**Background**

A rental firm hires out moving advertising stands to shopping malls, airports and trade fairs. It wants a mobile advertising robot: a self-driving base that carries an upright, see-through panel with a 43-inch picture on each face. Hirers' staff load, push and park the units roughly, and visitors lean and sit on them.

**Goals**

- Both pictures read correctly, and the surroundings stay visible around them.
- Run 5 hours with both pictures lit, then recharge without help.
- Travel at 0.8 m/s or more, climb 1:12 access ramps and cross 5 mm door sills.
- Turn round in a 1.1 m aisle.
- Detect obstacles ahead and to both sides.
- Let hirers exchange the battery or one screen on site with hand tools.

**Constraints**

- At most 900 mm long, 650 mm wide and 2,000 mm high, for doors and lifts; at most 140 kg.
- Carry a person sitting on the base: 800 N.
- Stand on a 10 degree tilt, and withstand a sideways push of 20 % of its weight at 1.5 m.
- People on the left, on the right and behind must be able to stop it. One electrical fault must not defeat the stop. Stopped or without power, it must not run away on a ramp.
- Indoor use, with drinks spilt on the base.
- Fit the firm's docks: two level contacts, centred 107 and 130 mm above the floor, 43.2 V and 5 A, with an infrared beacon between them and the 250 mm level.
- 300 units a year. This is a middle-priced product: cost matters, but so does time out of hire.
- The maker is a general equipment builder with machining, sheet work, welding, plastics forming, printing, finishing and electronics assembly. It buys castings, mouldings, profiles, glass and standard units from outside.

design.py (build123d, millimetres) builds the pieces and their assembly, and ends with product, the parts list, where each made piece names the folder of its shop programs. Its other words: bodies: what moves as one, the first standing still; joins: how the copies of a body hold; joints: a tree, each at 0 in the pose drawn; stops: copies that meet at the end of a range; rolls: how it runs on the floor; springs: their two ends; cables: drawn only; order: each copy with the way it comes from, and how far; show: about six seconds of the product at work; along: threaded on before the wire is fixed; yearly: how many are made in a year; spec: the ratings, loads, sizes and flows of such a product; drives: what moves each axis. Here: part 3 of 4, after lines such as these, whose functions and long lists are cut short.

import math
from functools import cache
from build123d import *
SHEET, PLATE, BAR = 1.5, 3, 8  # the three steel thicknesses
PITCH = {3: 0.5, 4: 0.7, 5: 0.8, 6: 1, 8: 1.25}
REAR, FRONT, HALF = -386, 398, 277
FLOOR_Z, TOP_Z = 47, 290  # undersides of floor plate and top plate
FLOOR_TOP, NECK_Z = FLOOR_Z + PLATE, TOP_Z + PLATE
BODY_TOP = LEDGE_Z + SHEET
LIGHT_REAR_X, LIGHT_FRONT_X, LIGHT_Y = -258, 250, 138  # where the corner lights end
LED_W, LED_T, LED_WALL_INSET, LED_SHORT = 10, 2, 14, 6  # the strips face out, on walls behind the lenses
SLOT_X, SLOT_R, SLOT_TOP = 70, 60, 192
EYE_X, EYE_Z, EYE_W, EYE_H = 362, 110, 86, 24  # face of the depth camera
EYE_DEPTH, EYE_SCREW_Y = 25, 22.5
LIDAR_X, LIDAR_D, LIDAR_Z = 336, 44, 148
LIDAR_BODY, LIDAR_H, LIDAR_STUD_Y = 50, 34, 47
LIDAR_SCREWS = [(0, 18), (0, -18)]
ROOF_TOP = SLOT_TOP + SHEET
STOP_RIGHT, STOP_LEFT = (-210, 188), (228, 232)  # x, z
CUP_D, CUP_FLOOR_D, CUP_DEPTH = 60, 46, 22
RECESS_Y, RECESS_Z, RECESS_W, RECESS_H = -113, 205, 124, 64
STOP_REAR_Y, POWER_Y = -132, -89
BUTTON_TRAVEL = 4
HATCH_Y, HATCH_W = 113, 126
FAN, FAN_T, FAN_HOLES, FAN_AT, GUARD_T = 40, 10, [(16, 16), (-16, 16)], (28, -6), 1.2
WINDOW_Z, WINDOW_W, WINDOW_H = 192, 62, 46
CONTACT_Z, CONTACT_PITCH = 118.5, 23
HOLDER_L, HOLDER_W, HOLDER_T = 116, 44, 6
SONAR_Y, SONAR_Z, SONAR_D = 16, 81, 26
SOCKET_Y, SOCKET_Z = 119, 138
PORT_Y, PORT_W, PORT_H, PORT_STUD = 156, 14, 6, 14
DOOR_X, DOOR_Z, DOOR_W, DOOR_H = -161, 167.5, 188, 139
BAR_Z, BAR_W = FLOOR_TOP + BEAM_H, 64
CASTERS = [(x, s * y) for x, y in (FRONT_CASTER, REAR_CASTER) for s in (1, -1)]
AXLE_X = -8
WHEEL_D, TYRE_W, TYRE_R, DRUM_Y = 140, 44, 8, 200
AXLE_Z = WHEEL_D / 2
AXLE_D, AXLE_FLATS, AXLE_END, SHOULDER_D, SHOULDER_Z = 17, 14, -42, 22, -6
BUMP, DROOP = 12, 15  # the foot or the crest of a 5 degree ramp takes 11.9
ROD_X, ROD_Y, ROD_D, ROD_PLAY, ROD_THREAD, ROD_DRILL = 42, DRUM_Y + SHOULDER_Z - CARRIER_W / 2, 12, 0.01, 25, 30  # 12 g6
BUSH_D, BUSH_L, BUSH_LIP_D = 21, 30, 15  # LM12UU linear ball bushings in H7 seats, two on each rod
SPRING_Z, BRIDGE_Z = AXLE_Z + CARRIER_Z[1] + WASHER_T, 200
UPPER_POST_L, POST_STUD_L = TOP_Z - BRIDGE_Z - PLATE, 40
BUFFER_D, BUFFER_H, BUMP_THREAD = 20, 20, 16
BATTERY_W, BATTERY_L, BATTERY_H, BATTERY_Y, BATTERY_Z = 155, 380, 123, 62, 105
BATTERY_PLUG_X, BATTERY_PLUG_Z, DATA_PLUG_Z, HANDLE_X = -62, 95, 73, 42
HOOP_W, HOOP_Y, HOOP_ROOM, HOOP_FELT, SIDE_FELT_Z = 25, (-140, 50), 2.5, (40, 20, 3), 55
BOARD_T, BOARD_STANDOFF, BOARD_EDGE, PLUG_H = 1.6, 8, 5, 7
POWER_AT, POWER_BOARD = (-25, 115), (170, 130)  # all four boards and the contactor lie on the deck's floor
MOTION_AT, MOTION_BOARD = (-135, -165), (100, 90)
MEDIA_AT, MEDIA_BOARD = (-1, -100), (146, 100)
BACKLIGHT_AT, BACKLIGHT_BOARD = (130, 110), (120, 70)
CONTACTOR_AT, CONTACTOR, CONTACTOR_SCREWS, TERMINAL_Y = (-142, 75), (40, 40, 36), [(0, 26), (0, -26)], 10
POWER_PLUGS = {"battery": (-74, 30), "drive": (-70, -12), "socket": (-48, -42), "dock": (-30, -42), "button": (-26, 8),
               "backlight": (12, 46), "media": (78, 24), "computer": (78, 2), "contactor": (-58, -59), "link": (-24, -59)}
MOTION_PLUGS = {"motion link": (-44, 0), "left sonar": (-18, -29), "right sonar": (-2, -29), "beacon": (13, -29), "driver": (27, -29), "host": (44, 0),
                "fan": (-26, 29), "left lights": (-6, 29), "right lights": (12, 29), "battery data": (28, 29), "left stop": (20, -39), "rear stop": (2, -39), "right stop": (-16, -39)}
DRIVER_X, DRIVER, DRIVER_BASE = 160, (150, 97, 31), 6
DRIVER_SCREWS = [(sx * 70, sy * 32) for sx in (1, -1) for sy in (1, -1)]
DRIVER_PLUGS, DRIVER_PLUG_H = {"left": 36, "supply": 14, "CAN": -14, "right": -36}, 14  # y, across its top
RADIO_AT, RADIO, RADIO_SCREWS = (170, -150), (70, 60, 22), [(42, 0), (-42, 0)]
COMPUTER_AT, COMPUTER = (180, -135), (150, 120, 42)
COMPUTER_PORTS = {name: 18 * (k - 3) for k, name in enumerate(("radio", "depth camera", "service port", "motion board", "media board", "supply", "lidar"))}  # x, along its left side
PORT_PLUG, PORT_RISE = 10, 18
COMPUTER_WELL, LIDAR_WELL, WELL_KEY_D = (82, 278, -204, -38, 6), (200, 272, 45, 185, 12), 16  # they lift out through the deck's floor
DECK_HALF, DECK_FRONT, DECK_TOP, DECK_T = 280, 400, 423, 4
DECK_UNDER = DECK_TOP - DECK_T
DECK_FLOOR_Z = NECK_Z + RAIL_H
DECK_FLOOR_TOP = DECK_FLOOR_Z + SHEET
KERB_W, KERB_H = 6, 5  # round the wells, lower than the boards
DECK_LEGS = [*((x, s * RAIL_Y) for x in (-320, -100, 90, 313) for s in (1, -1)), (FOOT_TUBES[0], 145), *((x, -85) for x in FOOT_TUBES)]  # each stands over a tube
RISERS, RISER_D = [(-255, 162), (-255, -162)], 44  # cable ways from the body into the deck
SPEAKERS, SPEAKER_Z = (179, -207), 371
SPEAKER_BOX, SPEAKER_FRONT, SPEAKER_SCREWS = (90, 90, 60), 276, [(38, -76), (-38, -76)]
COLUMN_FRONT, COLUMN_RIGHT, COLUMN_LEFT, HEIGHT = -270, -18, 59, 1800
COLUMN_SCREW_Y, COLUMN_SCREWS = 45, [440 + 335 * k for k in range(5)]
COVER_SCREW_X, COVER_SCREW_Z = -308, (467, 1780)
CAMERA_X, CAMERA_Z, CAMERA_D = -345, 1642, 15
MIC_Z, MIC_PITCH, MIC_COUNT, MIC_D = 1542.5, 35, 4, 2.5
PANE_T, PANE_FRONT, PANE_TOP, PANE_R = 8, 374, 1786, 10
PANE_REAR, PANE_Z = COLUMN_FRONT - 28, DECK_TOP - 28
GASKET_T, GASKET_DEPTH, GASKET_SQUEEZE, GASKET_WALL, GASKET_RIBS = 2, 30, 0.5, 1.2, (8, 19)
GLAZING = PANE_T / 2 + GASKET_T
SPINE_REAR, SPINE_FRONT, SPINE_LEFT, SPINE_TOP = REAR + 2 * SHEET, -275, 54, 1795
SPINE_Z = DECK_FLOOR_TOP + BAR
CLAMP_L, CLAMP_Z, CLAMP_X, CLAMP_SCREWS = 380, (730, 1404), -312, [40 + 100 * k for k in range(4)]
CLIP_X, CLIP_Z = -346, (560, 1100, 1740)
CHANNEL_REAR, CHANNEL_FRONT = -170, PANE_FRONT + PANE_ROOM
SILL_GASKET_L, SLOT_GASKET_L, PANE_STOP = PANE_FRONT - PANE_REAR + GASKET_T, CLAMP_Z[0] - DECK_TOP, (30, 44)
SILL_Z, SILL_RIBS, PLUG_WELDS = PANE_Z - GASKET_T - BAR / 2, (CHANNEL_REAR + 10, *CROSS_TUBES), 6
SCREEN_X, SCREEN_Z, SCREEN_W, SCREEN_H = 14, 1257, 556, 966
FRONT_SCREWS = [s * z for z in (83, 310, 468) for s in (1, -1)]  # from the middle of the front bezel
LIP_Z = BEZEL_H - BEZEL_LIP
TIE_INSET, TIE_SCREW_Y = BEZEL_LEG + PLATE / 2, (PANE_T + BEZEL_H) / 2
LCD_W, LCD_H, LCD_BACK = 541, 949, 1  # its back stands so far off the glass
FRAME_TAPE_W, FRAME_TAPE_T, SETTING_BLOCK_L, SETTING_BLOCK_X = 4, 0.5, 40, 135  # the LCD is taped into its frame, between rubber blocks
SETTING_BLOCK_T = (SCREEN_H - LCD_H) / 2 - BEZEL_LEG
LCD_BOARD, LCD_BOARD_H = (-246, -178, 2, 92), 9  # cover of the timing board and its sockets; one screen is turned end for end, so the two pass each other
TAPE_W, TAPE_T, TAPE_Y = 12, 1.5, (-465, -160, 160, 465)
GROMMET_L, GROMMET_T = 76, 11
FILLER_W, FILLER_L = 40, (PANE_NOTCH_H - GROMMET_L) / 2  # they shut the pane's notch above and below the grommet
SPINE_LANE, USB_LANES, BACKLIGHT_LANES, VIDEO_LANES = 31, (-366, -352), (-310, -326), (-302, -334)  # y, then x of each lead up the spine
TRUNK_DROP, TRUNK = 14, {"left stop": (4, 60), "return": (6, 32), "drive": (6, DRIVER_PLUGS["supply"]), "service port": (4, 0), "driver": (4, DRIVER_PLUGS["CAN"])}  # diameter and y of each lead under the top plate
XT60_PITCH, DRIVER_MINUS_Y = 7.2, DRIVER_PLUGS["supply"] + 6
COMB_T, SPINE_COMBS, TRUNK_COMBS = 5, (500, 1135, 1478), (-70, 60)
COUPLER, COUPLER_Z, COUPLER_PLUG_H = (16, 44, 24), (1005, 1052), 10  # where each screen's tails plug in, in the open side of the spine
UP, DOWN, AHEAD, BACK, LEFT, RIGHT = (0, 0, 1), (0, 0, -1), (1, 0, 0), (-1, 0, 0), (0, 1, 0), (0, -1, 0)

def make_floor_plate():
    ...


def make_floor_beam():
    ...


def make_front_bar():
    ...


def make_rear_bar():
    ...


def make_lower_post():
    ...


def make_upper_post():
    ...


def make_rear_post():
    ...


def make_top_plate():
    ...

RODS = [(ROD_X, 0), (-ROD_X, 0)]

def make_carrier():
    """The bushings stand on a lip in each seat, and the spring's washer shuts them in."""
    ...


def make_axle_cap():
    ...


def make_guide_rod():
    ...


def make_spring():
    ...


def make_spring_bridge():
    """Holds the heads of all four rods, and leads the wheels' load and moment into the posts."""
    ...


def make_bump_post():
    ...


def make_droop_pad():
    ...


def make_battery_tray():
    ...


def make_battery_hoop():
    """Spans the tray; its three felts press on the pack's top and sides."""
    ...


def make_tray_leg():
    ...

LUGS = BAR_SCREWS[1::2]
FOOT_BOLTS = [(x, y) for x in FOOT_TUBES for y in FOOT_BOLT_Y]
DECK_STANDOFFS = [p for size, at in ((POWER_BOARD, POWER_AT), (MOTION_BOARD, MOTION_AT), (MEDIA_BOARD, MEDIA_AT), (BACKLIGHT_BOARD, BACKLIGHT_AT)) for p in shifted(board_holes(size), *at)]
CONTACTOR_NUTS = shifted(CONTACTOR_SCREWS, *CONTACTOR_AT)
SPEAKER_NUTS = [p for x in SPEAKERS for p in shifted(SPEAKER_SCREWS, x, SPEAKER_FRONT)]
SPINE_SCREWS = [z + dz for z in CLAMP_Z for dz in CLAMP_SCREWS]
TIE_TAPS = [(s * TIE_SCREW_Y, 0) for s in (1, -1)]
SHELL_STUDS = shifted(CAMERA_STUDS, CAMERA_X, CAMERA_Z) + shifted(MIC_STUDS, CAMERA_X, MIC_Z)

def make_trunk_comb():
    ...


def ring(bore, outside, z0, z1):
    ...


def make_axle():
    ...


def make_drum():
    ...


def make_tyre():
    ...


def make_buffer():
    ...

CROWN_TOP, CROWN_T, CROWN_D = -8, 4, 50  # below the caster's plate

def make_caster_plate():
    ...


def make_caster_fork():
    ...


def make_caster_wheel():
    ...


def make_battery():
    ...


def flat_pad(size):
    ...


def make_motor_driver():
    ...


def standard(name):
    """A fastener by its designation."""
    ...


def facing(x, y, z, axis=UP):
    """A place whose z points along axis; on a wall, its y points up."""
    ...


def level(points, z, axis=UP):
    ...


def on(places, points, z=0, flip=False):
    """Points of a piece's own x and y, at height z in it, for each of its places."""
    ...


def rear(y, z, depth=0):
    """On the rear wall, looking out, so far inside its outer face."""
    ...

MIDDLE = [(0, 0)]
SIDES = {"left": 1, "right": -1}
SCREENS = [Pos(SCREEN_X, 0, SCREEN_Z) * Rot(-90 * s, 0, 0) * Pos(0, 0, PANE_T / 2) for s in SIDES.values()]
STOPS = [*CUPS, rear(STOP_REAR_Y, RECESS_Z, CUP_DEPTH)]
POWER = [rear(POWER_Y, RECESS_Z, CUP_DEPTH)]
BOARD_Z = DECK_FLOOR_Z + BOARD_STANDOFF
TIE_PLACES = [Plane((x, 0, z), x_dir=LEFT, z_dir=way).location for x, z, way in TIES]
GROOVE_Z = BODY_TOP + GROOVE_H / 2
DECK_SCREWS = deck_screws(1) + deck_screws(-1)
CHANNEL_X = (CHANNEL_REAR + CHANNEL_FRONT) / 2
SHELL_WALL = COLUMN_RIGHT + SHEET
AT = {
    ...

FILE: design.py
    "Lidar kerb": [Pos(0, 0, DECK_FLOOR_TOP)],
    "Deck standoff": level(DECK_STANDOFFS, DECK_FLOOR_Z),
    "Power board": level([POWER_AT], BOARD_Z),
    "Motion board": level([MOTION_AT], BOARD_Z),
    "Media board": level([MEDIA_AT], BOARD_Z),
    "Backlight driver": level([BACKLIGHT_AT], BOARD_Z),
    "Deck board screw": level(DECK_STANDOFFS, BOARD_Z + BOARD_T),
    "Contactor": level([CONTACTOR_AT], DECK_FLOOR_TOP),
    "Contactor nut": level(CONTACTOR_NUTS, DECK_FLOOR_Z, DOWN),
    "Contactor screw": level(CONTACTOR_NUTS, DECK_FLOOR_TOP + PLATE),
    "Speaker": [Pos(x, SPEAKER_FRONT, DECK_FLOOR_TOP) for x in SPEAKERS],
    "Speaker nut": level(SPEAKER_NUTS, DECK_FLOOR_Z, DOWN),
    "Speaker screw": level(SPEAKER_NUTS, DECK_FLOOR_TOP + PLATE),
    "Channel side": [Pos(CHANNEL_X, s * GLAZING, DECK_FLOOR_TOP) * Rot(0, 0, 90 - 90 * s) for s in (1, -1)],
    "Sill rib": [facing(x, s * (GLAZING + SHEET), DECK_FLOOR_TOP + SHEET, (s, 0, 0)) for s in (1, -1) for x in SILL_RIBS],
    "Channel bar": [Pos(CHANNEL_X, 0, SILL_Z)],
    "Pane stop": [facing(CHANNEL_FRONT, 0, DECK_UNDER, AHEAD)],
    "Pane pad": [facing(PANE_FRONT, 0, DECK_TOP, AHEAD)],
    "Sill gasket": [Pos(PANE_FRONT - SILL_GASKET_L / 2, 0, PANE_Z - GASKET_T)],
    "Deck skirt": [Pos(0, 0, DECK_FLOOR_Z)],
    "Deck leg": level(DECK_LEGS, DECK_FLOOR_TOP),
    "Deck ledge": [Pos(0, 0, DECK_UNDER - SHEET / 2) * Rot(turn, 0, 0) for turn in (0, 180)],
    "Deck nut": level(DECK_SCREWS, DECK_UNDER - SHEET, DOWN),
    "Left deck top": [Pos(0, 0, DECK_UNDER)],
    "Right deck top": [Pos(0, 0, DECK_UNDER)],
    "Left deck seal": [Pos(0, 0, DECK_UNDER)],
    "Right deck seal": [Pos(0, 0, DECK_UNDER)],
    "Deck screw": level(DECK_SCREWS, DECK_TOP),
    # column, pane and screens
    "Spine": [Pos()],
    "Spine foot": [Pos(0, 0, DECK_FLOOR_TOP)],
    "Gusset": [facing(CLIP_X, GLAZING, SPINE_Z, BACK), facing(SPINE_FRONT - PLATE, SPINE_LEFT, SPINE_Z, AHEAD), facing(SPINE_FRONT, COLUMN_SCREW_Y, SPINE_Z, RIGHT)],
    "Foot screw": level(FOOT_BOLTS, SPINE_Z),
    "Cover tab": [Pos(COVER_SCREW_X, COLUMN_LEFT - SHEET, z) for z in COVER_SCREW_Z],
    "Cover nut": [facing(COVER_SCREW_X, COLUMN_LEFT - 2 * SHEET, z, RIGHT) for z in COVER_SCREW_Z],
    "Spine comb": [Pos(0, 0, z) for z in SPINE_COMBS],
    "Pane": [Pos()],
    "Edge gasket": [facing(PANE_REAR - GASKET_T, 0, z + CLAMP_L / 2, AHEAD) * Rot(0, 0, 90) for z in CLAMP_Z],
    "Slot gasket": [facing(PANE_REAR - GASKET_T, 0, DECK_TOP + SLOT_GASKET_L / 2, AHEAD) * Rot(0, 0, 90)],
    "Clamp bar": [Pos(CLAMP_X, 0, z) for z in CLAMP_Z],
    "Notch filler": [facing(PANE_REAR + FILLER_W / 2, -PANE_T / 2, SCREEN_Z + s * (GROMMET_L + FILLER_L) / 2, LEFT) for s in (1, -1)],
    "Clamp screw": [facing(CLAMP_X, GLAZING + PLATE, z, LEFT) for z in SPINE_SCREWS],
    "Screen tie": on(TIE_PLACES, MIDDLE, -PLATE / 2),
    "Tie potting": TIE_PLACES,
    "Foam tape": on(SCREENS, [(0, y) for y in TAPE_Y]),
    "LCD": SCREENS,
    "Frame tape": SCREENS,
    "Setting block": on(SCREENS, [(sx * SETTING_BLOCK_X, sy * (LCD_H + SETTING_BLOCK_T) / 2) for sy in (-1, 1) for sx in (1, -1)], LIP_Z),
    "Front bezel": [at * Pos(SCREEN_W / 2, 0) * Rot(0, 0, 90) for at in SCREENS],
    "Rear bezel": [at * Pos(-SCREEN_W / 2, 0) * Rot(0, 0, -90) for at in SCREENS],
    "End bezel": [at * Rot(0, 0, turn) * Pos(0, -SCREEN_H / 2) for at in SCREENS for turn in (0, 180)],
    "Bezel screw": [at for tap in TIE_TAPS for at in on(TIE_PLACES[:len(FRONT_SCREWS)], [tap], TIE_INSET)],
    "End screw": [at for tap in TIE_TAPS for at in on(TIE_PLACES[len(FRONT_SCREWS):], [tap], PLATE / 2)],
    "Screen coupler": [Pos((VIDEO_LANES[k] + BACKLIGHT_LANES[k]) / 2, SPINE_LANE, z) * Rot(0, 0, 180 * k) for k, z in enumerate(COUPLER_Z)],
    "Screen grommet": [facing(COLUMN_FRONT + 3, 0, SCREEN_Z, AHEAD)],
    "Column shell": [Pos()],
    "Column cap": [Pos(0, 0, HEIGHT)],
    "Shell clip": [Pos(CLIP_X, GLAZING, z) for z in CLIP_Z],
    "Clip nut": [facing(CLIP_X, GLAZING - SHEET, z, RIGHT) for z in CLIP_Z],
    "Clip screw": [facing(CLIP_X, GLAZING + PLATE, z, LEFT) for z in CLIP_Z],
    "Column camera": [facing(CAMERA_X, SHELL_WALL, CAMERA_Z, RIGHT)],
    "Microphones": [facing(CAMERA_X, SHELL_WALL, MIC_Z, RIGHT)],
    "Shell stud": [facing(x, COLUMN_RIGHT, z, LEFT) for x, z in SHELL_STUDS],
    "Shell nut": [facing(x, SHELL_WALL + 6, z, LEFT) for x, z in SHELL_STUDS],
    "Column cover": [Pos()],
    "Column screw": [rear(COLUMN_SCREW_Y, z) for z in COLUMN_SCREWS],
    "Cover screw": [facing(COVER_SCREW_X, COLUMN_LEFT, z, LEFT) for z in COVER_SCREW_Z],
}

FASTENERS = {
    "Post foot screw": "ISO7380 M8x20", "Rear post screw": "ISO4762 M8x25", "Post head screw": "ISO4762 M8x20", "Rail nut": "CLINCH M6", "Rim screw": "ISO10642 M4x12",
    "Caster screw": "ISO4762 M6x12", "Cap screw": "ISO4762 M6x20", "Post stud": f"ROD M8x{POST_STUD_L}",
    "Rod foot screw": "ISO7380 M6x16", "Rod head screw": "ISO4762 M6x25", "Bump post screw": "ISO4762 M6x16", "Tray nut": "CLINCH M5", "Tray screw": "ISO7380 M5x10",
    "Spring seat": "ISO7089 M12", "Driver screw": "ISO7380 M4x8", "Unit stud": "STUD M4x12", "Unit nut": "ISO10511 M4", "Camera bracket screw": "ISO7380 M4x10",
    "Depth camera screw": "ISO7380 M3x6", "Computer nut": "ISO10511 M4", "Lidar screw": "ISO7380 M3x6", "Lidar nut": "ISO10511 M4", "Roof stud": "STUD M4x12",
    "Ledge standoff": "STANDOFF M4x18", "Tab nut": "CLINCH M4", "Tab screw": "ISO7380 M4x8", "Hatch nut": "CLINCH M3", "Hatch screw": "ISO7380 M3x6",
    "Fan stud": "STUD M3x18", "Fan nut": "ISO10511 M3", "Contact screw": "ISO7380 M3x10", "Holder stud": "STUD M4x15", "Holder nut": "ISO10511 M4",
    "Port stud": "STUD M3x15", "Port nut": "ISO10511 M3", "Nose insert": "INSERT M4x8", "Nose screw": "ISO7380 M4x10", "Rail screw": "ISO4762 M6x12",
    "Deck standoff": "STANDOFF M3x8", "Deck board screw": "ISO7380 M3x6", "Speaker nut": "CLINCH M4", "Speaker screw": "ISO7380 M4x8", "Contactor nut": "CLINCH M4",
    "Contactor screw": "ISO7380 M4x8", "Deck nut": "CLINCH M3", "Deck screw": "ISO10642 M3x8",
    "Foot screw": "ISO4762 M8x25", "Cover nut": "CLINCH M3", "Clamp screw": "ISO4762 M6x16", "Bezel screw": "ISO10642 M3x6",
    "Clip nut": "CLINCH M4", "Clip screw": "ISO7380 M4x8", "Shell stud": "STUD M3x15", "Shell nut": "ISO10511 M3", "Column screw": "ISO7380 M3x8", "Cover screw": "ISO7380 M3x6",
    "Door nut": "CLINCH M4", "Door screw": "ISO7380 M4x8", "End screw": "ISO4762 M3x4",
}


# ================================================================ the product

def copies(*names):
    """Every copy of these pieces; a name that ends in a number stands for that copy alone."""
    return [copy for name in names for copy in ([f"{name}-{k + 1}" for k in range(len(AT[name]))] if name in AT else [name])]


def share(name, k, parts=2):
    """The copies of a piece that belong to one side, one wheel or one caster."""
    each = len(AT[name]) // parts
    return copies(name)[k * each:(k + 1) * each]

def joined(kind, name, host):
    """Each copy of a piece joined to the copy of the host that it lies on."""
    own, hosts = copies(name), copies(host)
    return [[copy, hosts[k * len(hosts) // len(own)], kind] for k, copy in enumerate(own)]


def put(what, way=None, travel=30, **words):
    names = copies(*([what] if isinstance(what, str) else what))
    return {"put": names, **({"from": list(way), "travel": travel} if way else {}), **words}


def group(name, *steps):
    return {"group": name, "steps": list(steps)}


def made(name, material, finish):
    return {name: {"folder": name.lower().replace(" ", "_"), "material": material, "finish": finish}}


def bought(name, what, finish, grams, *threads, **words):
    return {name: {"bought": what, "finish": finish, "grams": grams, **({"threads": list(threads)} if threads else {}), **words}}


def thread(d, start, end, male=False, pitch=None):
    return {"male": male, "d": d, "pitch": pitch or PITCH[d], "from": list(start), "to": list(end)}


DC01, S235, S355, ALUMINIUM = "steel DC01", "mild steel S235", "structural steel S355", "aluminium 6061-T6"
WHITE, GREY, ZINC, BLACK = "#f0f0f0 paint", "#8a8d91 paint", "zinc steel", "black plastic"
CASTER = "heavy-duty plate swivel caster 60 mm, polyurethane on a steel core, hardened double ball race, 150 kg"  # a sitter on a rear corner puts 1270 N on one
MOTOR = "5.5-inch brushless hub servo motor with solid tyre, Hall sensors, 4096-count encoder and potted lead, 36 V 150 W, 5 N m"
STOP = "emergency stop switch 22 mm, latching, two positive-opening normally closed contacts, 24 V 3 A"
ON_OFF = "latching push switch 22 mm, 48 V 10 A"
STOP_WAYS = [LEFT, RIGHT, BACK]

PIECES = {}
for name in ("Body skin", "Slot wall", "Slot roof", "Ledge", "Side strip", "Rear strip", "Front strip", "Front LED wall", "Rear LED wall", "Shell tab", "Stop cup", "Recess box", "Door frame",
             "Battery door", "Pack stop", "Hatch frame", "Service hatch", "Deck skirt", "Deck ledge", "Deck floor", "Channel side", "Sill rib", "Column shell", "Column cover", "Column cap", "Shell clip"):
    PIECES |= made(name, DC01, WHITE)
for name in ("Top plate", "Deck rail", "Cross tube", "Foot tube", "Deck leg", "Channel bar", "Pane stop"):
    PIECES |= made(name, S235, WHITE)
for name in ("Left deck top", "Right deck top"):
    PIECES |= made(name, "aluminium 5052-H32", WHITE)
for name in ("Floor plate", "Floor beam", "Spine", "Spine foot", "Gusset", "Cover tab"):
    PIECES |= made(name, S235, GREY)
for name in ("Front bar", "Rear bar"):
    PIECES |= made(name, S355, GREY)
for name in ("Spring bridge", "Axle cap"):
    PIECES |= made(name, S355, ZINC)
for name in ("Battery tray", "Battery hoop", "Tray leg", "Lidar bracket"):
    PIECES |= made(name, "galvanised steel DX51D", ZINC)
for name in ("Lower post", "Upper post", "Rear post", "Bump post", "Carrier"):
    PIECES |= made(name, ALUMINIUM, "aluminium")
for name in ("Front bezel", "Rear bezel", "End bezel"):
    PIECES |= made(name, "aluminium 6063-T6", "#8c8d90 paint")
for entry in (
    made("Clamp bar", "aluminium 6063-T6", "aluminium"), made("Screen tie", "stainless steel 304", "stainless steel"),
    made("Camera bracket", S235, ZINC), made("Spine comb", "rubber EPDM", "black rubber"), made("Trunk comb", "rubber EPDM", "black rubber"),
    made("Guide rod", "hardened shaft steel", "steel"), made("Pane pad", "rubber EPDM", "black rubber"),
    made("Spring", "spring steel", "blackened steel"), made("Droop pad", "rubber NR", "black rubber"), made("Power board", "FR4", "green"), made("Motion board", "FR4", "green"),
    made("Front light", "acrylic", "#7fe3f7 plastic"), made("Rear light", "acrylic", "#7fe3f7 plastic"), made("Dock window", "acrylic", BLACK),
    made("Contact holder", "acetal (POM)", BLACK), made("Charging bar", "brass C360", "nickel"), made("Nose", "ABS", "#f0f0f0 plastic"), made("Nose block", "ABS", "#f0f0f0 plastic"),
    made("Sill gasket", "rubber EPDM", "black rubber"), made("Edge gasket", "rubber EPDM", "black rubber"), made("Slot gasket", "rubber EPDM", "black rubber"),
    made("Notch filler", "rubber EPDM", "#8c8d90 rubber"),
    bought("Pane", "glass pane 8 x 672 x 1391, notched, drilled and edge-polished, then toughened", "clear", 17900, material="glass"),
    bought("Tie potting", "clear two-part flexible glazing resin, poured", "clear", 1, material="resin"),
    bought("LCD", "slim narrow-border 43-inch LCD module 1920 x 1080, edge-lit, V-by-One, 12 V, backlight 40 W", "#4a4c55 plastic", 6200),
    bought("Foam tape", "single-sided soft foam tape 12 x 1.5", "grey plastic", 2, material="foam"),
    bought("Frame tape", "double-sided acrylic foam mounting tape 4 x 0.5", "black plastic", 5, material="foam"),
    bought("Setting block", "self-adhesive glazing setting block 40 x 6 x 6", "black rubber", 2, material="rubber EPDM"),
    bought("Screen coupler", "keyed, latching cable coupler for V-by-One and backlight leads, 60 V 2 A, self-adhesive", BLACK, 18),
    bought("Screen grommet", "oblong rubber grommet 64 x 8", "#8c8d90 rubber", 6, material="rubber"),
    bought("Riser grommet", "rubber grommet for a 44 mm hole", "black rubber", 5, material="rubber"),
    bought("Blind grommet", "blind rubber grommet for a 16 mm hole", "black rubber", 2, material="rubber"),
    *(bought(f"{side} deck seal", "self-adhesive soft closed-cell silicone foam D-strip 3 x 4", "#f0f0f0 rubber", 6, material="foam") for side in ("Left", "Right")),
    *(bought(f"{well} kerb", "self-adhesive closed-cell EPDM foam strip 6 x 5", "black rubber", 3, material="foam") for well in ("Computer", "Lidar")),
    bought("Caster plate", CASTER, ZINC, 170), bought("Caster fork", CASTER, "blackened steel", 150), bought("Caster wheel", CASTER, "black rubber", 260),
    bought("Axle", MOTOR, "steel", 1150), bought("Drum", MOTOR, "#1c1c1e paint", 1000), bought("Tyre", MOTOR, "black rubber", 250),
    bought("Bush", "linear ball bushing LM12UU 12 x 21 x 30, sealed", "steel", 42),
    bought("Buffer", "rubber buffer 20 x 20 with M6 stud", "black rubber", 14, thread(6, (0, 0, BUFFER_H), (0, 0, BUFFER_H + 12), True), material="rubber NR"),
    bought("Battery", "LiFePO4 battery pack 38.4 V 35 Ah with end handle, BMS protection, thermistor and CAN charge gauge", "#2a62b8 plastic", 12600),
    bought("Pack pad", "self-adhesive foam pad 40 x 20 x 4", "black rubber", 1, material="foam"),
    bought("Hoop felt", "self-adhesive felt glide 40 x 20 x 3", "grey plastic", 1, material="felt"),
    bought("Motor driver", "dual brushless servo driver 24-48 V, 2 x 15 A, CAN, enable input, with a dynamic brake that shorts the phases when it is disabled", "#202226 paint", 450,
           *(thread(4, (x, y, 0), (x, y, DRIVER_BASE)) for x, y in DRIVER_SCREWS)),
    bought("Contactor", "sealed DC contactor 72 V 50 A with mirror contact, coil 24 V 3 W", BLACK, 140),
    bought("Radio", "Wi-Fi radio 5 V 3 W with two aerials", BLACK, 110),
    bought("Computer", "fanless navigation computer 12 V 25 W", "#3a3d42 paint", 900),
    bought("Media board", "Android media board 12 V 10 W, two V-by-One outputs, audio amplifier", "green plastic", 160),
    bought("Backlight driver", "two-channel LED backlight driver 30-48 V 90 W", "green plastic", 130),
    bought("Speaker", "boxed speaker 5 W 8 ohm", BLACK, 210),
    bought("Lidar", "2D lidar 905 nm, 270 degrees, 25 m, 12 V 3 W", BLACK, 190, *(thread(3, (x, y, LIDAR_H), (x, y, LIDAR_H - 7)) for x, y in LIDAR_SCREWS)),
    bought("Depth camera", "USB depth camera 79 x 63 degrees, 5 V 2 W", BLACK, 75, *(thread(3, (s * EYE_SCREW_Y, 0, -EYE_DEPTH), (s * EYE_SCREW_Y, 0, 5 - EYE_DEPTH)) for s in (1, -1))),
    bought("Column camera", "USB camera module 5 V 1 W", BLACK, 14),
    bought("Microphones", "USB linear array of four microphones, 5 V", BLACK, 18),
    bought("Stop switch", STOP, "#c9c9c9 plastic", 28, thread(22, (0, 0, 0), (0, 0, -14), True, 1)), bought("Stop button", STOP, "#d21f1f plastic", 9),
    bought("Power switch", ON_OFF, "stainless steel", 30, thread(22, (0, 0, 0), (0, 0, -14), True, 1)), bought("Power button", ON_OFF, "stainless steel", 6),
    bought("Switch nut", "panel nut M22 x 1", "nickel", 6, thread(22, (0, 0, 0), (0, 0, 4), pitch=1)),
    bought("Sonar", "ultrasonic sensor head 40 kHz M18, 5 V", BLACK, 14, thread(18, (0, 0, 0), (0, 0, -22), True, 1)),
    bought("Sonar nut", "panel nut M18 x 1", BLACK, 2, thread(18, (0, 0, 0), (0, 0, 4), pitch=1)),
    bought("Charging socket", "three-pole charging socket GX16, 48 V 7 A", BLACK, 12, thread(16, (0, 0, 0), (0, 0, -16), True, 1)),
    bought("Socket nut", "panel nut M16 x 1", "nickel", 3, thread(16, (0, 0, 0), (0, 0, 3), pitch=1)),
    bought("Cable lug", "crimp ring terminal M3, 1.5 mm2", "brass", 1, material="copper"),
    bought("Service port", "USB-C panel socket", "#7fa89a plastic", 8),
    bought("Beacon receiver", "infrared docking receiver 5 V, self-adhesive", BLACK, 15),
    bought("Fan", "fan 40 x 40 x 10, 24 V 1.5 W", BLACK, 15),
    bought("Fan guard", "wire finger guard 40 x 40", "chrome", 4, material=S235),
    bought("Contact spacer", "brass spacer 3.2 x 5 x 5", "brass", 0.5, material="brass C360"),
    bought("Front LED strip", "self-adhesive LED strip 10 mm, cyan, 24 V 3 W", "#7fe3f7 plastic", 6),
    bought("Rear LED strip", "self-adhesive LED strip 10 mm, cyan, 24 V 2.5 W", "#7fe3f7 plastic", 5),
    bought("Rail plug", "ribbed tube plug 40 x 25", "#f0f0f0 plastic", 5, material="LDPE"),
    bought("Rivet nut", "steel rivet nut M8, flat head", ZINC, 7, thread(8, (0, 0, SHEET), (0, 0, -15)), material=S235),
    {name: {"bought": what} for name, what in FASTENERS.items()},
    {name: {"bought": what, "finish": WHITE} for name, what in FASTENERS.items() if what.startswith("STUD") and name != "Unit stud"},  # pressed in flush before the coat
    {name: {"bought": FASTENERS[name], "finish": WHITE} for name in ("Deck screw", "Door screw", "Hatch screw")},
):
    PIECES |= entry

ON_CARRIER = ("Carrier", "Bush", "Spring seat", "Axle cap", "Cap screw", "Axle")
ON_WHEEL = ("Drum", "Tyre")
CASTER_NAMES = [f"{end} {side}" for end in ("front", "rear") for side in SIDES]
BUTTONS = [(f"{where} stop button", f"Stop button-{k + 1}", f"Stop switch-{k + 1}", STOPS[k], STOP_WAYS[k]) for k, where in enumerate(("left", "right", "rear"))]
BUTTONS += [("power button", "Power button-1", "Power switch-1", POWER[0], BACK)]

# The motion board ramps the drives at 0.5 m/s2 and backs at 0.2 m/s, so all casters stay down; their peak torque is for sills, which it takes at 0.3 m/s.
BODIES, JOINTS, END_STOPS, SPRINGS, DRIVES = {"frame": ["Floor plate-1"]}, [], [], [], []
for k, (side, s) in enumerate(SIDES.items()):
    carrier, wheel = f"{side} carrier", f"{side} wheel"
    BODIES[carrier] = [copy for name in ON_CARRIER for copy in share(name, k)]
    BODIES[wheel] = [copy for name in ON_WHEEL for copy in share(name, k)]
    JOINTS += [{"name": f"{side} suspension", "type": "slide", "on": "frame", "moves": carrier, "at": [AXLE_X, s * ROD_Y, AXLE_Z], "axis": UP, "range": [-DROOP, BUMP]},
               {"name": wheel, "type": "hinge", "on": carrier, "moves": wheel, "at": [AXLE_X, s * (DRUM_Y + TYRE_W / 2), AXLE_Z], "axis": LEFT}]
    END_STOPS += [{"joint": f"{side} suspension", "at": BUMP, "between": [f"Carrier-{k + 1}", f"Buffer-{k + 1}"]},
                  {"joint": f"{side} suspension", "at": -DROOP, "between": [f"Carrier-{k + 1}", share("Droop pad", k)[0]]}]
    SPRINGS += [{"copy": copy, "from": [carrier, [AXLE_X + s * x, s * ROD_Y, SPRING_Z]], "to": ["frame", [AXLE_X + s * x, s * ROD_Y, BRIDGE_Z]]} for copy, (x, _) in zip(share("Spring", k), RODS)]
    DRIVES += [{"joint": wheel, "by": [f"Axle-{k + 1}", f"Drum-{k + 1}"], "rated": 5, "peak": 12, "speed": round(math.degrees(1000 / AXLE_Z)), "brake": False}]  # 1 m/s
for k, (name, (x, y), hub) in enumerate(zip(CASTER_NAMES, CASTERS, map(Plane, AT["Caster wheel"]))):
    BODIES[f"{name} fork"], BODIES[f"{name} caster wheel"] = [f"Caster fork-{k + 1}"], [f"Caster wheel-{k + 1}"]
    JOINTS += [{"name": f"{name} swivel", "type": "hinge", "on": "frame", "moves": f"{name} fork", "at": [x, y, BAR_Z + CROWN_TOP], "axis": UP},
               {"name": f"{name} caster wheel", "type": "hinge", "on": f"{name} fork", "moves": f"{name} caster wheel", "at": list(hub.origin), "axis": list(hub.z_dir)}]
for name, cap, body, place, way in BUTTONS:
    BODIES[name] = [cap]
    JOINTS += [{"name": name, "type": "slide", "on": "frame", "moves": name, "at": list(place.position), "axis": way, "range": [-BUTTON_TRAVEL, 0], "holds_by": [cap, body]}]
    END_STOPS += [{"joint": name, "at": at, "between": [cap, body]} for at in (-BUTTON_TRAVEL, 0)]

# Every screw of the wheels, suspension, casters, posts and glass clamps goes in with medium threadlocker; only their threads are listed
JOINS = [
    # MIG fillets and plug welds
    *joined("weld", "Floor beam", "Floor plate"), *([bar, beam, "weld"] for bar in copies("Front bar", "Rear bar") for beam in copies("Floor beam")),
    *([tube, rail, "weld"] for tube in copies("Cross tube", "Foot tube") for rail in copies("Deck rail")),
    *(["Deck floor-1", tube, "weld"] for tube in copies("Deck rail", "Cross tube", "Deck leg")),
    *([copy, side, "weld"] for copy in copies("Channel bar", "Pane stop") for side in copies("Channel side")), *joined("weld", "Sill rib", "Channel side"),
    ["Spine-1", "Spine foot-1", "weld"], *joined("weld", "Gusset", "Spine"), *joined("weld", "Gusset", "Spine foot"),
    # TIG, ground flush where it shows
    *([copy, "Body skin-1", "weld"] for copy in copies("Slot wall", "Slot roof", "Ledge", "Recess box")), ["Slot wall-1", "Slot roof-1", "weld"],
    *([copy, "Ledge-1", "weld"] for copy in copies("Side strip", "Rear strip", "Front strip", "Front LED wall", "Rear LED wall")),
    *([copy, "Deck skirt-1", "weld"] for copy in copies("Deck floor", "Deck ledge")), ["Column cap-1", "Column shell-1", "weld"],
    *joined("weld", "End bezel", "Front bezel"), *joined("weld", "End bezel", "Rear bezel"),
    # spot welds
    *([copy, "Body skin-1", "weld"] for copy in copies("Stop cup", "Door frame", "Hatch frame", "Shell tab")), *joined("weld", "Tray leg", "Battery tray"),
    *joined("weld", "Channel side", "Deck floor"), *joined("weld", "Cover tab", "Spine"), *joined("weld", "Shell clip", "Column shell"),
    *joined("weld", "Battery hoop", "Battery tray"), *joined("weld", "Pack stop", "Battery door"),
    # Nuts, studs and standoffs are clinched into their sheet, and the inserts are melted in; all stand as pressed
    *(join for name, host in (
        ("Rail nut", "Top plate"), ("Unit stud", "Floor plate"), ("Tray nut", "Tray leg"), ("Roof stud", "Slot roof"), ("Ledge standoff", "Ledge"),
        ("Tab nut", "Shell tab"), ("Hatch nut", "Hatch frame"), ("Fan stud", "Service hatch"), ("Holder stud", "Body skin"), ("Port stud", "Body skin"), ("Nose insert", "Nose block"),
        ("Deck standoff", "Deck floor"), ("Speaker nut", "Deck floor"), ("Contactor nut", "Deck floor"), ("Deck nut", "Deck ledge"), ("Cover nut", "Cover tab"),
        ("Door nut", "Door frame"), ("Clip nut", "Shell clip"), ("Shell stud", "Column shell")) for join in joined("press", name, host)),
    *([f"Rail plug-{k + 1}", rail, "press"] for k, rail in enumerate(2 * copies("Deck rail"))),
    *joined("crimp", "Rivet nut", "Foot tube"), *joined("snap", "Riser grommet", "Deck floor"), *joined("snap", "Blind grommet", "Deck floor"),
    *(join for name, host in (
        ("Droop pad", "Floor plate"), ("Nose block", "Nose"), ("Front light", "Ledge"), ("Rear light", "Ledge"), ("Front LED strip", "Front LED wall"), ("Rear LED strip", "Rear LED wall"),
        ("Dock window", "Body skin"), ("Beacon receiver", "Dock window"), ("Pack pad", "Pack stop"), ("Hoop felt", "Battery hoop"),
        ("Sill gasket", "Channel bar"), ("Pane pad", "Pane stop"), ("Foam tape", "LCD"),
        ("Tie potting", "Pane"), ("Screen tie", "Tie potting"), ("Notch filler", "Pane"), ("Notch filler", "Screen grommet"), ("Edge gasket", "Pane"), ("Slot gasket", "Pane"),
        ("LCD", "Frame tape"), ("Front bezel", "Frame tape"), ("Rear bezel", "Frame tape"), ("End bezel", "Frame tape"), ("Setting block", "End bezel"), ("Screen coupler", "Spine"),
        ("Left deck seal", "Left deck top"), ("Right deck seal", "Right deck top"), ("Computer kerb", "Deck floor"), ("Lidar kerb", "Deck floor"),
        ("Spine comb", "Spine"), ("Trunk comb", "Top plate")) for join in joined("glue", name, host)),
]


def drive_unit(k, side):
    """One hub motor, clamped to its carrier."""
    def own(*names):
        return [copy for name in names for copy in share(name, k)]

    return [group(f"{side} carrier block", put(own("Carrier")), put(own("Bush")[::2], UP, 65), put(own("Bush")[1::2], UP, 35)),
            group(f"{side} drive", put(own("Axle", "Drum", "Tyre")), put(f"@{side} carrier block", UP, 25), put(own("Axle cap"), DOWN, 10), put(own("Cap screw"), DOWN, 25)),
            put(f"@{side} drive", UP, 220), put(own("Spring seat"), UP, 80), put(own("Spring"), UP, 80)]


def screen(k, side, out):
    """On the bench the LCD is taped into its welded frame and gets its two tails. These are fed through the grommet, the frame is hung on the upper ties
    and screwed on, and the tails are plugged into their coupler in the spine."""
    behind, pins = [-v for v in out], share("End screw", k)
    return [group(f"{side} frame", put(share("End bezel", k)), put(share("Front bezel", k), AHEAD, 15), put(share("Rear bezel", k), BACK, 15)),
            group(f"{side} screen", put(f"@{side} frame"), *(put(share(name, k), behind, 15) for name in ("Frame tape", "Setting block", "LCD", "Foam tape"))),
            put(f"@{side} screen", out), put(share("Bezel screw", k), AHEAD, 10), put(pins[:2], UP, 10), put(pins[2:], DOWN, 10)]


def with_nuts(name, nut, way):
    """Brackets that have their clinch nuts pressed in before they are welded on."""
    return [group(copy, put(copy), put(f"{nut}-{k + 1}", way(k) if callable(way) else way, 4)) for k, copy in enumerate(copies(name))]


# Service: battery by the four screws of its door, fan by the hatch, casters from below. Behind the nose lie depth camera, radio and motor driver; unplugged there, a wheel drops out below.
# Each half of the deck's top lifts off by a suction cup after seven screws, with its seal, and bares fuses, boards and plugs; computer and lidar come up through the deck's floor.
# A screen unplugs behind the column's cover; after its ten screws it still hangs on the upper ties, and lifts off whole, with frame and tails.
ORDER = [
    # chassis
    put("Floor plate"), put("Unit stud", DOWN, 15), put("Floor beam", UP), put(["Front bar", "Rear bar"], UP),
    *(put([f"Caster plate-{k}", f"Caster fork-{k}", f"Caster wheel-{k}"], DOWN, 40) for k in range(1, 5)), put("Caster screw", DOWN, 75),
    put("Guide rod", UP, 10), put("Rod foot screw", DOWN, 20), put("Droop pad", UP, 160),
    *drive_unit(0, "left"), *drive_unit(1, "right"),
    put(["Motor driver", "Radio"], UP, 60), put("Driver screw", DOWN, 12), put("Unit nut", UP, 12),
    put(["Lower post", "Rear post"], UP, 150), put(["Post foot screw", "Rear post screw"], DOWN, 35), put("Post stud", UP, 25),
    group("bridge", put("Spring bridge"), put("Bump post", DOWN, 10), put("Bump post screw", UP, 20), put("Buffer", DOWN, 15)),
    # The long screws catch with the springs free and draw the bridge down; the rods are tightened last, where the carriers have lined them up.
    put("@bridge", UP, 90), put("Rod head screw", UP, 30), put("Upper post", UP, 25),
    *with_nuts("Tray leg", "Tray nut", UP),
    group("tray", put("Battery tray"), *(put(f"@{leg}", DOWN, 10) for leg in copies("Tray leg")), put("Battery hoop", UP, 25),
          put(share("Hoop felt", 0), RIGHT, 30), put(share("Hoop felt", 1), LEFT, 30)),
    put("@tray", UP, 250), put("Tray screw", DOWN, 15),
    group("eye", put("Camera bracket"), put("Depth camera", AHEAD, 10), put("Depth camera screw", BACK, 10)), put("@eye", UP, 20), put("Camera bracket screw", UP, 15),
    # body shell: welded, coated, fitted out, then lowered over the chassis
    *with_nuts("Shell tab", "Tab nut", UP),
    group("roof", put("Slot roof"), put("Roof stud", DOWN, 15)),
    group("hatch frame", put("Hatch frame"), put("Hatch nut", AHEAD, 4)),
    group("door frame", put("Door frame"), put("Door nut", RIGHT, 4)),
    group("ledge", put("Ledge"), put(["Side strip", "Rear strip", "Front strip", "Front LED wall", "Rear LED wall"], UP, 10), put("Ledge standoff", DOWN, 20)),
    group("contacts", put("Contact holder"), put("Charging bar", BACK, 10), put("Contact spacer", AHEAD, 8), put("Cable lug", AHEAD, 5), put("Contact screw", AHEAD, 15)),
    group("shell", put("Body skin"), put(["Holder stud", "Port stud"], BACK, 15), put("@roof", UP, 90), put("Slot wall", AHEAD, 345), put("Stop cup-1", RIGHT), put("Stop cup-2", LEFT), put("Recess box", AHEAD),
          put("@door frame", RIGHT), put("@hatch frame", AHEAD), *(put(f"@{tab}", DOWN) for tab in copies("Shell tab")), put("@ledge", UP, 10),
          put(["Front LED strip", "Rear LED strip"], UP, 20), put(["Front light", "Rear light"], UP, 20),
          *(step for k, (_, cap, body, _, way) in enumerate(BUTTONS) for step in (put([body, cap], way, 65), put(f"Switch nut-{k + 1}", [-v for v in way], 40))),
          put("Dock window", AHEAD, 10), put("Beacon receiver", AHEAD, 10), put("@contacts", AHEAD, 20), put("Holder nut", AHEAD, 10), put(["Sonar", "Charging socket"], BACK),
          put(["Sonar nut", "Socket nut"], AHEAD), put("Service port", AHEAD, 15), put("Port nut", AHEAD, 10)),
    put("@shell", UP, 260), put("Tab screw", DOWN, 12),
    group("nose", put("Nose"), put("Nose block", DOWN, 25), put("Nose insert", DOWN, 10)), put("@nose", AHEAD, 335), put("Nose screw", DOWN, 15),
    group("lidar", put("Lidar bracket"), put("Lidar", DOWN, 40), put("Lidar screw", UP, 10)), put("@lidar", UP, 150), put("Computer", UP, 110), put(["Lidar nut", "Computer nut"], UP, 12),
    group("hatch", put("Service hatch"), put("Fan stud", BACK, 18), put("Fan", AHEAD, 20), put("Fan guard", AHEAD, 10), put("Fan nut", AHEAD, 8)), put("@hatch", BACK), put("Hatch screw", BACK, 10),
    group("top plate", put("Top plate"), put("Rail nut", DOWN, 5), put("Trunk comb", DOWN, 10)), put("@top plate", UP, 40), put(["Post head screw", "Rim screw"], UP, 25),
    group("door", put("Battery door"), put("Pack stop", RIGHT, 10), put("Pack pad", RIGHT, 10)),
    put("Battery", LEFT, 420), put("@door", LEFT), put("Door screw", LEFT, 12),
    # deck
    group("deck floor", put("Deck floor"), put(["Deck standoff", "Speaker nut", "Contactor nut"], DOWN, 10)),
    group("sill", put("Channel side-1"), put("Channel bar", RIGHT, 10), put("Channel side-2", RIGHT, 10), put(share("Sill rib", 0), LEFT), put(share("Sill rib", 1), RIGHT), put("Pane stop", AHEAD, 10)),
    *(group(ledge, put(ledge), put(share("Deck nut", k), DOWN, 4)) for k, ledge in enumerate(copies("Deck ledge"))),
    group("deck frame", put("Deck rail-1"), put(["Cross tube", "Foot tube"], RIGHT, 10), put("Deck rail-2", RIGHT, 10), put("@deck floor", UP, 10), put(["@sill", "Deck leg"], UP, 10),
          put("Deck skirt", UP, 110), *(put(f"@{ledge}", UP, 10) for ledge in copies("Deck ledge")),
          put("Rivet nut", UP, 120), put(["Rail plug-1", "Rail plug-2"], AHEAD, 15), put(["Rail plug-3", "Rail plug-4"], BACK, 15), put(["Riser grommet", "Blind grommet"], UP, 6),
          put(["Computer kerb", "Lidar kerb"], UP, 110)),
    put("@deck frame", UP), put("Rail screw", UP, 140),
    put("Speaker", path=[[0, 0, KERB_H + 0.5], [0, -30, 0], [0, 0, 110]]), put(["Power board", "Motion board", "Media board", "Backlight driver", "Contactor"], UP, 110),
    put(["Deck board screw", "Speaker screw", "Contactor screw"], UP, 12),
    *with_nuts("Cover tab", "Cover nut", RIGHT),
    group("spine", put("Spine foot"), put("Spine", UP, 10), put("Gusset", UP, 10), *(put(f"@{tab}", LEFT, 35) for tab in copies("Cover tab"))), put("@spine", UP, 110), put("Foot screw", UP),
    put("Pane pad", UP, 35), put("Sill gasket", UP, 35),
    # pane, screens and column; a jig holds the ties while their resin sets
    group("glass", put("Pane"), put("Tie potting", in_place="poured"), put("Screen tie", LEFT, 20), put("Edge gasket", BACK, 35), put("Slot gasket", BACK, 35),
          put("Notch filler", BACK, 45), put("Screen grommet", RIGHT, 15)),
    put("@glass", path=[[0, 0, 35], [0, -60, 0]]),
    put("Clamp bar", RIGHT), put("Clamp screw", LEFT, 70), put(["Spine comb", "Screen coupler"], LEFT, 50),
    *screen(0, "left", LEFT), *screen(1, "right", RIGHT),
    *with_nuts("Shell clip", "Clip nut", RIGHT),
    group("column shell", put("Column shell"), put("Shell stud", RIGHT, 15), *(put(f"@{clip}", LEFT, 20) for clip in copies("Shell clip")), put("Column cap", UP, 20),
          put(["Column camera", "Microphones"], LEFT, 20), put("Shell nut", LEFT, 10)),
    put("@column shell", path=[[0, 0, 8], [0, -90, 0]]), put("Clip screw", LEFT, 60), put("Column cover", path=[[0, 0, 8], [0, 60, 0]]),
    put("Column screw", BACK, 12), put("Cover screw", LEFT, 10),
    *(group(f"{side} half", put(f"{side.title()} deck top"), put(f"{side.title()} deck seal", UP, 10)) for side in SIDES),
    *(put(f"@{side} half", path=[[0, 0, 10], [0, s * 300, 0]]) for side, s in SIDES.items()), put("Deck screw", UP, 12),
]


# ================================================================ wiring

BEND, SOCKET_PITCH = 3.1, 8  # bend radius in diameters
TRUNK_Z, BATTERY_SIDE, BRIDGE_LANE = TOP_Z - TRUNK_DROP, DOOR_X - BATTERY_W / 2, AXLE_X + 32
CROSSING_X, DECK_LANE, SCREEN_LANE = CHANNEL_REAR - 12, 105, 2
PORTS_Y, PORTS_Z, DRIVER_PLUGS_Z = COMPUTER_AT[1] + COMPUTER[1] / 2 + PORT_PLUG, ROOF_TOP + PORT_RISE, FLOOR_TOP + DRIVER[2] + DRIVER_PLUG_H / 2
SWITCH_BACK, LED_INSET, SPEAKER_BACK = CUP_DEPTH + 36, LED_WALL_INSET - LED_T / 2, SPEAKER_FRONT - SPEAKER_BOX[2]
RED, GREY_LEAD = "red rubber", "grey rubber"


def to(x=None, y=None, z=None):
    """The next corner of a cable; what isn't given stays as it was."""
    return x, y, z


def lead(d, *corners, finish="black rubber", carrier=None, carried=0):
    """A cable along straight runs, with a bend at each corner; its first corners may ride on a carrier."""
    path = [Vector(corners[0])]
    for corner in corners[1:]:
        path.append(Vector(*(old if new is None else new for old, new in zip(path[-1], corner))))
    runs = [(b - a).normalized() for a, b in zip(path, path[1:])]
    points = [(0, path[0], runs[0])]
    for k in range(1, len(path) - 1):
        tangent = BEND * d * math.tan(math.radians(runs[k - 1].get_angle(runs[k])) / 2)
        points += [(k, path[k] - runs[k - 1] * tangent, runs[k - 1]), (k, path[k] + runs[k] * tangent, runs[k])]
    points.append((len(path) - 1, path[-1], runs[-1]))
    through = [[carrier if k < carried else "frame", [round(v, 2) for v in at], [round(v, 3) for v in way]] for k, at, way in points]
    return {"d": d, "finish": finish, "through": through}


def plug(name, z):
    """A plug on the power or the motion board, and the corner above it."""
    plugs, (x, y) = (POWER_PLUGS, POWER_AT) if name in POWER_PLUGS else (MOTION_PLUGS, MOTION_AT)
    return [(x + plugs[name][0], y + plugs[name][1], height) for height in (BOARD_Z + BOARD_T + PLUG_H, z)]


def drive_pole(s, z):
    """Plus or minus of the drive plug, and the corner above it."""
    return [(x + s * XT60_PITCH / 2, y, height) for x, y, height in plug("drive", z)]


def terminal(s, z):
    return [(CONTACTOR_AT[0], CONTACTOR_AT[1] + s * TERMINAL_Y, height) for height in (DECK_FLOOR_TOP + CONTACTOR[2] + PLUG_H, z)]


def riser(k, dx, dy):
    return to(RISERS[k][0] + dx, RISERS[k][1] + dy)


def down(name, z, dx, dy):
    """From a plug to its own place in the riser behind that board."""
    return [*plug(name, z), riser(0 if name in POWER_PLUGS else 1, dx, dy)]


def media_socket(k, z, middle=MEDIA_AT, board=MEDIA_BOARD, first=-36):
    """Socket k along the rear edge of a bought board, and the corner above it."""
    return [(middle[0] - board[0] / 2 + 7, middle[1] + first + SOCKET_PITCH * k, height) for height in (BOARD_Z + 14, z)]


def backlight_socket(k, z):
    return media_socket(k, z, BACKLIGHT_AT, BACKLIGHT_BOARD, -15)


def trunk(name):
    """Forward under the top plate, through the combs."""
    return [to(z=TRUNK_Z), to(DOOR_X - 30, TRUNK[name][1])]


def to_computer(port, y=PORTS_Y + 17):
    """From above or below, into the side of the computer."""
    return [to(COMPUTER_AT[0] + COMPUTER_PORTS[port], y), to(z=PORTS_Z), to(y=PORTS_Y)]


def from_nose(port):
    """Back under the slot's roof, and up through the spring bridge to the computer."""
    return [to(x=BRIDGE_LANE), to(z=PORTS_Z), to(x=COMPUTER_AT[0] + COMPUTER_PORTS[port]), to(y=PORTS_Y)]


def to_driver(name, *corners):
    """Down through the spring bridge and forward to the motor driver."""
    return [*trunk(name), to(x=AXLE_X - 20), to(z=DRIVER_PLUGS_Z), *corners, to(x=DRIVER_X)]


def to_battery(z):
    return [to(z=BATTERY_Z + z), to(BATTERY_SIDE - 8, BATTERY_Y + BATTERY_L / 2 + 8), to(x=DOOR_X + BATTERY_PLUG_X)]


def across(lane, y, start=-45):
    """Behind the glass channel and under the pane, to the left half of the deck."""
    return [to(CROSSING_X - lane, start), to(y=y)]


def up_the_spine(x, z):
    return [to(x=x), to(y=SPINE_LANE), to(z=z)]


def screen_leads(d, k, x, dz, y, *start, **words):
    """A lead up the spine to a screen's coupler, and the tail from there into the notch of the pane and forward to the screen's socket."""
    reach = COUPLER[2] / 2 + COUPLER_PLUG_H
    return [lead(d, *start, *up_the_spine(x, COUPLER_Z[k] - reach), **words),
            lead(d, (x, SPINE_LANE, COUPLER_Z[k] + reach), to(z=SCREEN_Z + dz), to(x + 14, y), to(x=SCREEN_X + LCD_BOARD[0]), **words)]


def motor_lead(side):
    """From the end of the axle in a slack loop over the floor beam to the driver."""
    s, lane = SIDES[side], DRIVER_PLUGS[side]
    return lead(8, (AXLE_X, s * (DRUM_Y + AXLE_END), AXLE_Z), to(y=s * 132), to(y=s * 95, z=140), to(AXLE_X + 20, lane), to(x=95, z=DRIVER_PLUGS_Z), to(x=DRIVER_X),
                carrier=f"{side} carrier", carried=2)


def bar_lead(x, z):
    """One core from the dock plug to the lug of a charging bar."""
    core = math.copysign(2.5, z)
    return lead(3, *((u, v + core, w) for u, v, w in plug("dock", 348 + core)), riser(0, -core, -15), to(z=SOCKET_Z + 50), (REAR + 45, -x - 9, CONTACT_Z + z),
                to(x=REAR + SHEET + HOLDER_T + 8), finish=RED if z > 0 else "black rubber")


# Rails: battery 38.4 V 20 A to the power board, which gives
#   drive 38.4 V 15 A through the contactor to the motor driver, and back by a black lead to the drive plug's minus; backlight 38.4 V 4 A; 24 V 2 A to the motion board and its stop loops;
#   computer 12 V 5 A, of which 2.75 are drawn; media 12 V 5 A, of which 3 are drawn, and 4 at full volume.
#   The motion board makes 5 V 0.5 A and 3.3 V. The power button switches all but the drive and charging branches; without 24 V the contactor is open.
#   Charging, 43.2 V 5 A: bars and socket each through blocking diodes, so both are dead unless a charger feeds them. The motion board reads the bars' voltage,
#   and the pack's charge, current and temperature over CAN. The charger's plug grounds the socket's third pole, which drops the contactor.
# Each hub motor: one lead with three phases of 1.5 mm2, 15 A peak, and its encoder, to its channel of the motor driver, which the motion board commands over CAN.
#   There is no friction brake: the driver holds the wheels, and shorts their phases when it is disabled or its supply is cut.
# Stop buttons: each has two normally closed contacts, one in each of two loops. The first loop feeds the contactor's coil, the second the driver's enable; either stops the drives.
#   The motion board feeds each loop through a switch of its own, blanks them in turn for 0.5 ms, and reads both ends: a short to the supply or between the loops,
#   or loops that disagree, shut both off until it is mended.
#   It closes the contactor only after it has seen the mirror contact shut and has charged the driver through the precharge relay.
# Motion board: sonars, dock beacon, fan, corner lights. Computer: lidar, depth camera, radio, service port, motion board, media board.
# Media board: both screens, backlight dimming, speakers, column camera, microphones. Backlight driver: one lead to each screen.
# Plugs of one kind carry the same voltage and job, so no mix-up does harm.
CABLES = [
    # supply and charging
    lead(6, *down("battery", 356, 10, 8), *to_battery(BATTERY_PLUG_Z), finish=RED),
    lead(6, *drive_pole(1, 384), *terminal(-1, 384)[::-1], finish=RED),
    lead(6, *terminal(1, 394), riser(0, 9, -10), *to_driver("drive"), finish=RED),
    lead(6, *drive_pole(-1, 362), riser(0, 14, -1), *to_driver("return", to(SLOT_X, DRIVER_MINUS_Y))),
    lead(4, *plug("contactor", 352), to(CONTACTOR_AT[0] + CONTACTOR[0] / 2, CONTACTOR_AT[1] - TERMINAL_Y), finish=GREY_LEAD),
    *(bar_lead(*lug) for lug in LUGS),
    lead(5, *down("socket", 368, -13, 8), to(z=SOCKET_Z + 30), (REAR + 50, SOCKET_Y, SOCKET_Z), to(x=REAR + 16)),
    lead(4, *down("button", 380, -6, -15), to(z=RECESS_Z + 25), (REAR + 90, POWER_Y, RECESS_Z), to(x=REAR + SWITCH_BACK)),
    lead(4, *plug("computer", 350), *to_computer("supply", LIDAR_WELL[2] + 30)),
    lead(4, *plug("backlight", 366), *backlight_socket(4, 366)[::-1]),
    lead(4, *media_socket(9, 356), *across(0, 112), *plug("media", 356)[::-1]),
    lead(3, *down("battery data", 350, 9, 5), to(z=BATTERY_Z + DATA_PLUG_Z), *to_battery(DATA_PLUG_Z)[1:], finish=GREY_LEAD),
    # stop loops, four cores to each button
    lead(4, *down("left stop", 380, 3, 2), to(z=TRUNK_Z - 15), to(y=TRUNK["left stop"][1]), to(DOOR_X + 40, z=TRUNK_Z),
         to(x=STOP_LEFT[0]), to(y=170, z=STOP_LEFT[1]), to(y=HALF - SWITCH_BACK)),
    lead(4, *down("right stop", 356, 10, -4), to(z=RECESS_Z + 15), (STOP_RIGHT[0], -185, STOP_RIGHT[1]), to(y=SWITCH_BACK - HALF)),
    lead(4, *down("rear stop", 370, -10, 0), to(z=RECESS_Z + 25), (REAR + 90, STOP_REAR_Y, RECESS_Z), to(x=REAR + SWITCH_BACK)),
    # drives
    *(motor_lead(side) for side in SIDES),
    lead(4, *down("driver", 350, 15, 1), *to_driver("driver"), finish=GREY_LEAD),
    # motion board
    lead(5, *plug("motion link", 362), *across(0, 45), *plug("link", 362)[::-1], finish=GREY_LEAD),
    lead(3, *plug("host", 350), *to_computer("motion board"), finish=GREY_LEAD),
    *(lead(3, *down(f"{side} sonar", 348 + 2 * s, -2 * s, -12 - 3 * s), to(z=SONAR_Z + 55 + 10 * s), (REAR + 52, s * SONAR_Y, SONAR_Z), to(x=REAR + 22)) for side, s in SIDES.items()),
    lead(2.5, *down("beacon", 364, -11, -11), to(z=WINDOW_Z - 20), (REAR + 75, 0, WINDOW_Z), to(x=REAR + SHEET + PLATE + 14)),
    lead(2.5, *down("fan", 344, -2, 14), to(z=RECESS_Z + 50), (REAR + 40, HATCH_Y - FAN_AT[0] - FAN / 2 + 0.5, RECESS_Z + FAN_AT[1] + 9), to(x=REAR + SHEET + FAN_T)),
    *(lead(2.5, *down(f"{side} lights", 354 - 2 * s, -11, 6 * s), to(z=GROOVE_Z), to(REAR + 45, s * (LIGHT_Y - 8)), to(x=REAR + LED_INSET), to(y=s * (LIGHT_Y + LED_SHORT)))
      for side, s in SIDES.items()),
    *(lead(2.5, (LIGHT_REAR_X - LED_SHORT, s * (HALF - LED_INSET), GROOVE_Z - 3), to(LIGHT_REAR_X + 15, s * (HALF - LED_INSET + 2), BODY_TOP + 1.5), to(x=LIGHT_FRONT_X - 15),
           to(LIGHT_FRONT_X + LED_SHORT, s * (HALF - LED_INSET), GROOVE_Z - 3)) for s in SIDES.values()),  # these lie on the ledge
    # computer
    lead(5, (LIDAR_X - LIDAR_BODY / 2, 0, PORTS_Z), to(x=COMPUTER_AT[0] + COMPUTER_PORTS["lidar"]), to(y=PORTS_Y)),
    lead(4, (EYE_X - EYE_DEPTH, 0, EYE_Z), *from_nose("depth camera")),
    lead(4, (RADIO_AT[0] - RADIO[0] / 2, RADIO_AT[1], FLOOR_TOP + 14), to(x=RADIO_AT[0] - 70), to(y=-115, z=EYE_Z + 8), to(y=-22), *from_nose("radio")),
    lead(4, (REAR + SHEET + 18, PORT_Y, SOCKET_Z), to(x=REAR + 62), to(y=TRUNK["service port"][1], z=RECESS_Z + 30), *trunk("service port"), to(x=SLOT_X + 20),
         *to_computer("service port")),
    lead(5, *media_socket(8, 364), *to_computer("media board"), finish=GREY_LEAD),
    # media board, backlight driver and column
    lead(3, *media_socket(7, 372), *across(7, 118), *backlight_socket(3, 372)[::-1], finish=GREY_LEAD),
    lead(3, *media_socket(6, 376), *across(0, RISERS[0][1] + 30), to(x=SPEAKERS[0]), to(y=SPEAKER_BACK)),
    lead(3, *media_socket(5, 376), *across(7, SPEAKER_BACK)),
    *(cable for k, (s, x) in enumerate(zip((1, -1), VIDEO_LANES))
      for cable in screen_leads(1, k, x, -8 * s, s * SCREEN_LANE, *media_socket(3 + k, 386 + 2 * k), *across(7, DECK_LANE), finish="white plastic")),
    *(cable for k, (s, x) in enumerate(zip((1, -1), BACKLIGHT_LANES))
      for cable in screen_leads(3, k, x, -18 * s, -s * SCREEN_LANE, *backlight_socket(k, 404), to(CROSSING_X - 20, DECK_LANE + 8 + 5 * k))),
    *(lead(3.5, *media_socket(1 + k, 376 + 5 * k), *across(14, DECK_LANE), *up_the_spine(x, z - 45), to(x=CAMERA_X, z=z), to(y=SHELL_WALL + depth))
      for k, (x, z, depth) in enumerate(zip(USB_LANES, (CAMERA_Z, MIC_Z), (16, 6)))),
]

if __name__ == "__main__":
    assembly = Compound(children=[
        *[at * make_floor_plate() for at in AT["Floor plate"]],  # Floor plate
        *[at * make_floor_beam() for at in AT["Floor beam"]],  # Floor beam
        *[at * make_front_bar() for at in AT["Front bar"]],  # Front bar
        *[at * make_rear_bar() for at in AT["Rear bar"]],  # Rear bar
        *[at * make_lower_post() for at in AT["Lower post"]],  # Lower post
        *[at * standard(FASTENERS["Post stud"]) for at in AT["Post stud"]],  # Post stud
        *[at * make_upper_post() for at in AT["Upper post"]],  # Upper post
        *[at * make_rear_post() for at in AT["Rear post"]],  # Rear post
        *[at * standard(FASTENERS["Post foot screw"]) for at in AT["Post foot screw"]],  # Post foot screw
        *[at * standard(FASTENERS["Rear post screw"]) for at in AT["Rear post screw"]],  # Rear post screw
        *[at * standard(FASTENERS["Post head screw"]) for at in AT["Post head screw"]],  # Post head screw
        *[at * make_top_plate() for at in AT["Top plate"]],  # Top plate
        *[at * standard(FASTENERS["Rail nut"]) for at in AT["Rail nut"]],  # Rail nut
        *[at * make_trunk_comb() for at in AT["Trunk comb"]],  # Trunk comb
        *[at * standard(FASTENERS["Rim screw"]) for at in AT["Rim screw"]],  # Rim screw
        *[at * make_caster_plate() for at in AT["Caster plate"]],  # Caster plate

        *[at * make_caster_fork() for at in AT["Caster fork"]],  # Caster fork
        *[at * make_caster_wheel() for at in AT["Caster wheel"]],  # Caster wheel
        *[at * standard(FASTENERS["Caster screw"]) for at in AT["Caster screw"]],  # Caster screw
        *[at * make_axle() for at in AT["Axle"]],  # Axle
        *[at * make_drum() for at in AT["Drum"]],  # Drum
        *[at * make_tyre() for at in AT["Tyre"]],  # Tyre
        *[at * make_carrier() for at in AT["Carrier"]],  # Carrier
        *[at * make_axle_cap() for at in AT["Axle cap"]],  # Axle cap
        *[at * standard(FASTENERS["Cap screw"]) for at in AT["Cap screw"]],  # Cap screw
        *[at * ring(ROD_D, BUSH_D, 0, BUSH_L) for at in AT["Bush"]],  # Bush
        *[at * standard(FASTENERS["Spring seat"]) for at in AT["Spring seat"]],  # Spring seat
        *[at * make_guide_rod() for at in AT["Guide rod"]],  # Guide rod
        *[at * make_droop_pad() for at in AT["Droop pad"]],  # Droop pad
        *[at * make_spring() for at in AT["Spring"]],  # Spring
        *[at * make_spring_bridge() for at in AT["Spring bridge"]],  # Spring bridge
        *[at * standard(FASTENERS["Rod foot screw"]) for at in AT["Rod foot screw"]],  # Rod foot screw
        *[at * standard(FASTENERS["Rod head screw"]) for at in AT["Rod head screw"]],  # Rod head screw
        *[at * make_bump_post() for at in AT["Bump post"]],  # Bump post
        *[at * standard(FASTENERS["Bump post screw"]) for at in AT["Bump post screw"]],  # Bump post screw
        *[at * make_buffer() for at in AT["Buffer"]],  # Buffer
        *[at * make_battery_tray() for at in AT["Battery tray"]],  # Battery tray
        *[at * make_battery() for at in AT["Battery"]],  # Battery
        *[at * make_battery_hoop() for at in AT["Battery hoop"]],  # Battery hoop
        *[at * flat_pad(HOOP_FELT) for at in AT["Hoop felt"]],  # Hoop felt
        *[at * make_tray_leg() for at in AT["Tray leg"]],  # Tray leg
        *[at * standard(FASTENERS["Tray nut"]) for at in AT["Tray nut"]],  # Tray nut
        *[at * standard(FASTENERS["Tray screw"]) for at in AT["Tray screw"]],  # Tray screw
        *[at * make_motor_driver() for at in AT["Motor driver"]],  # Motor driver
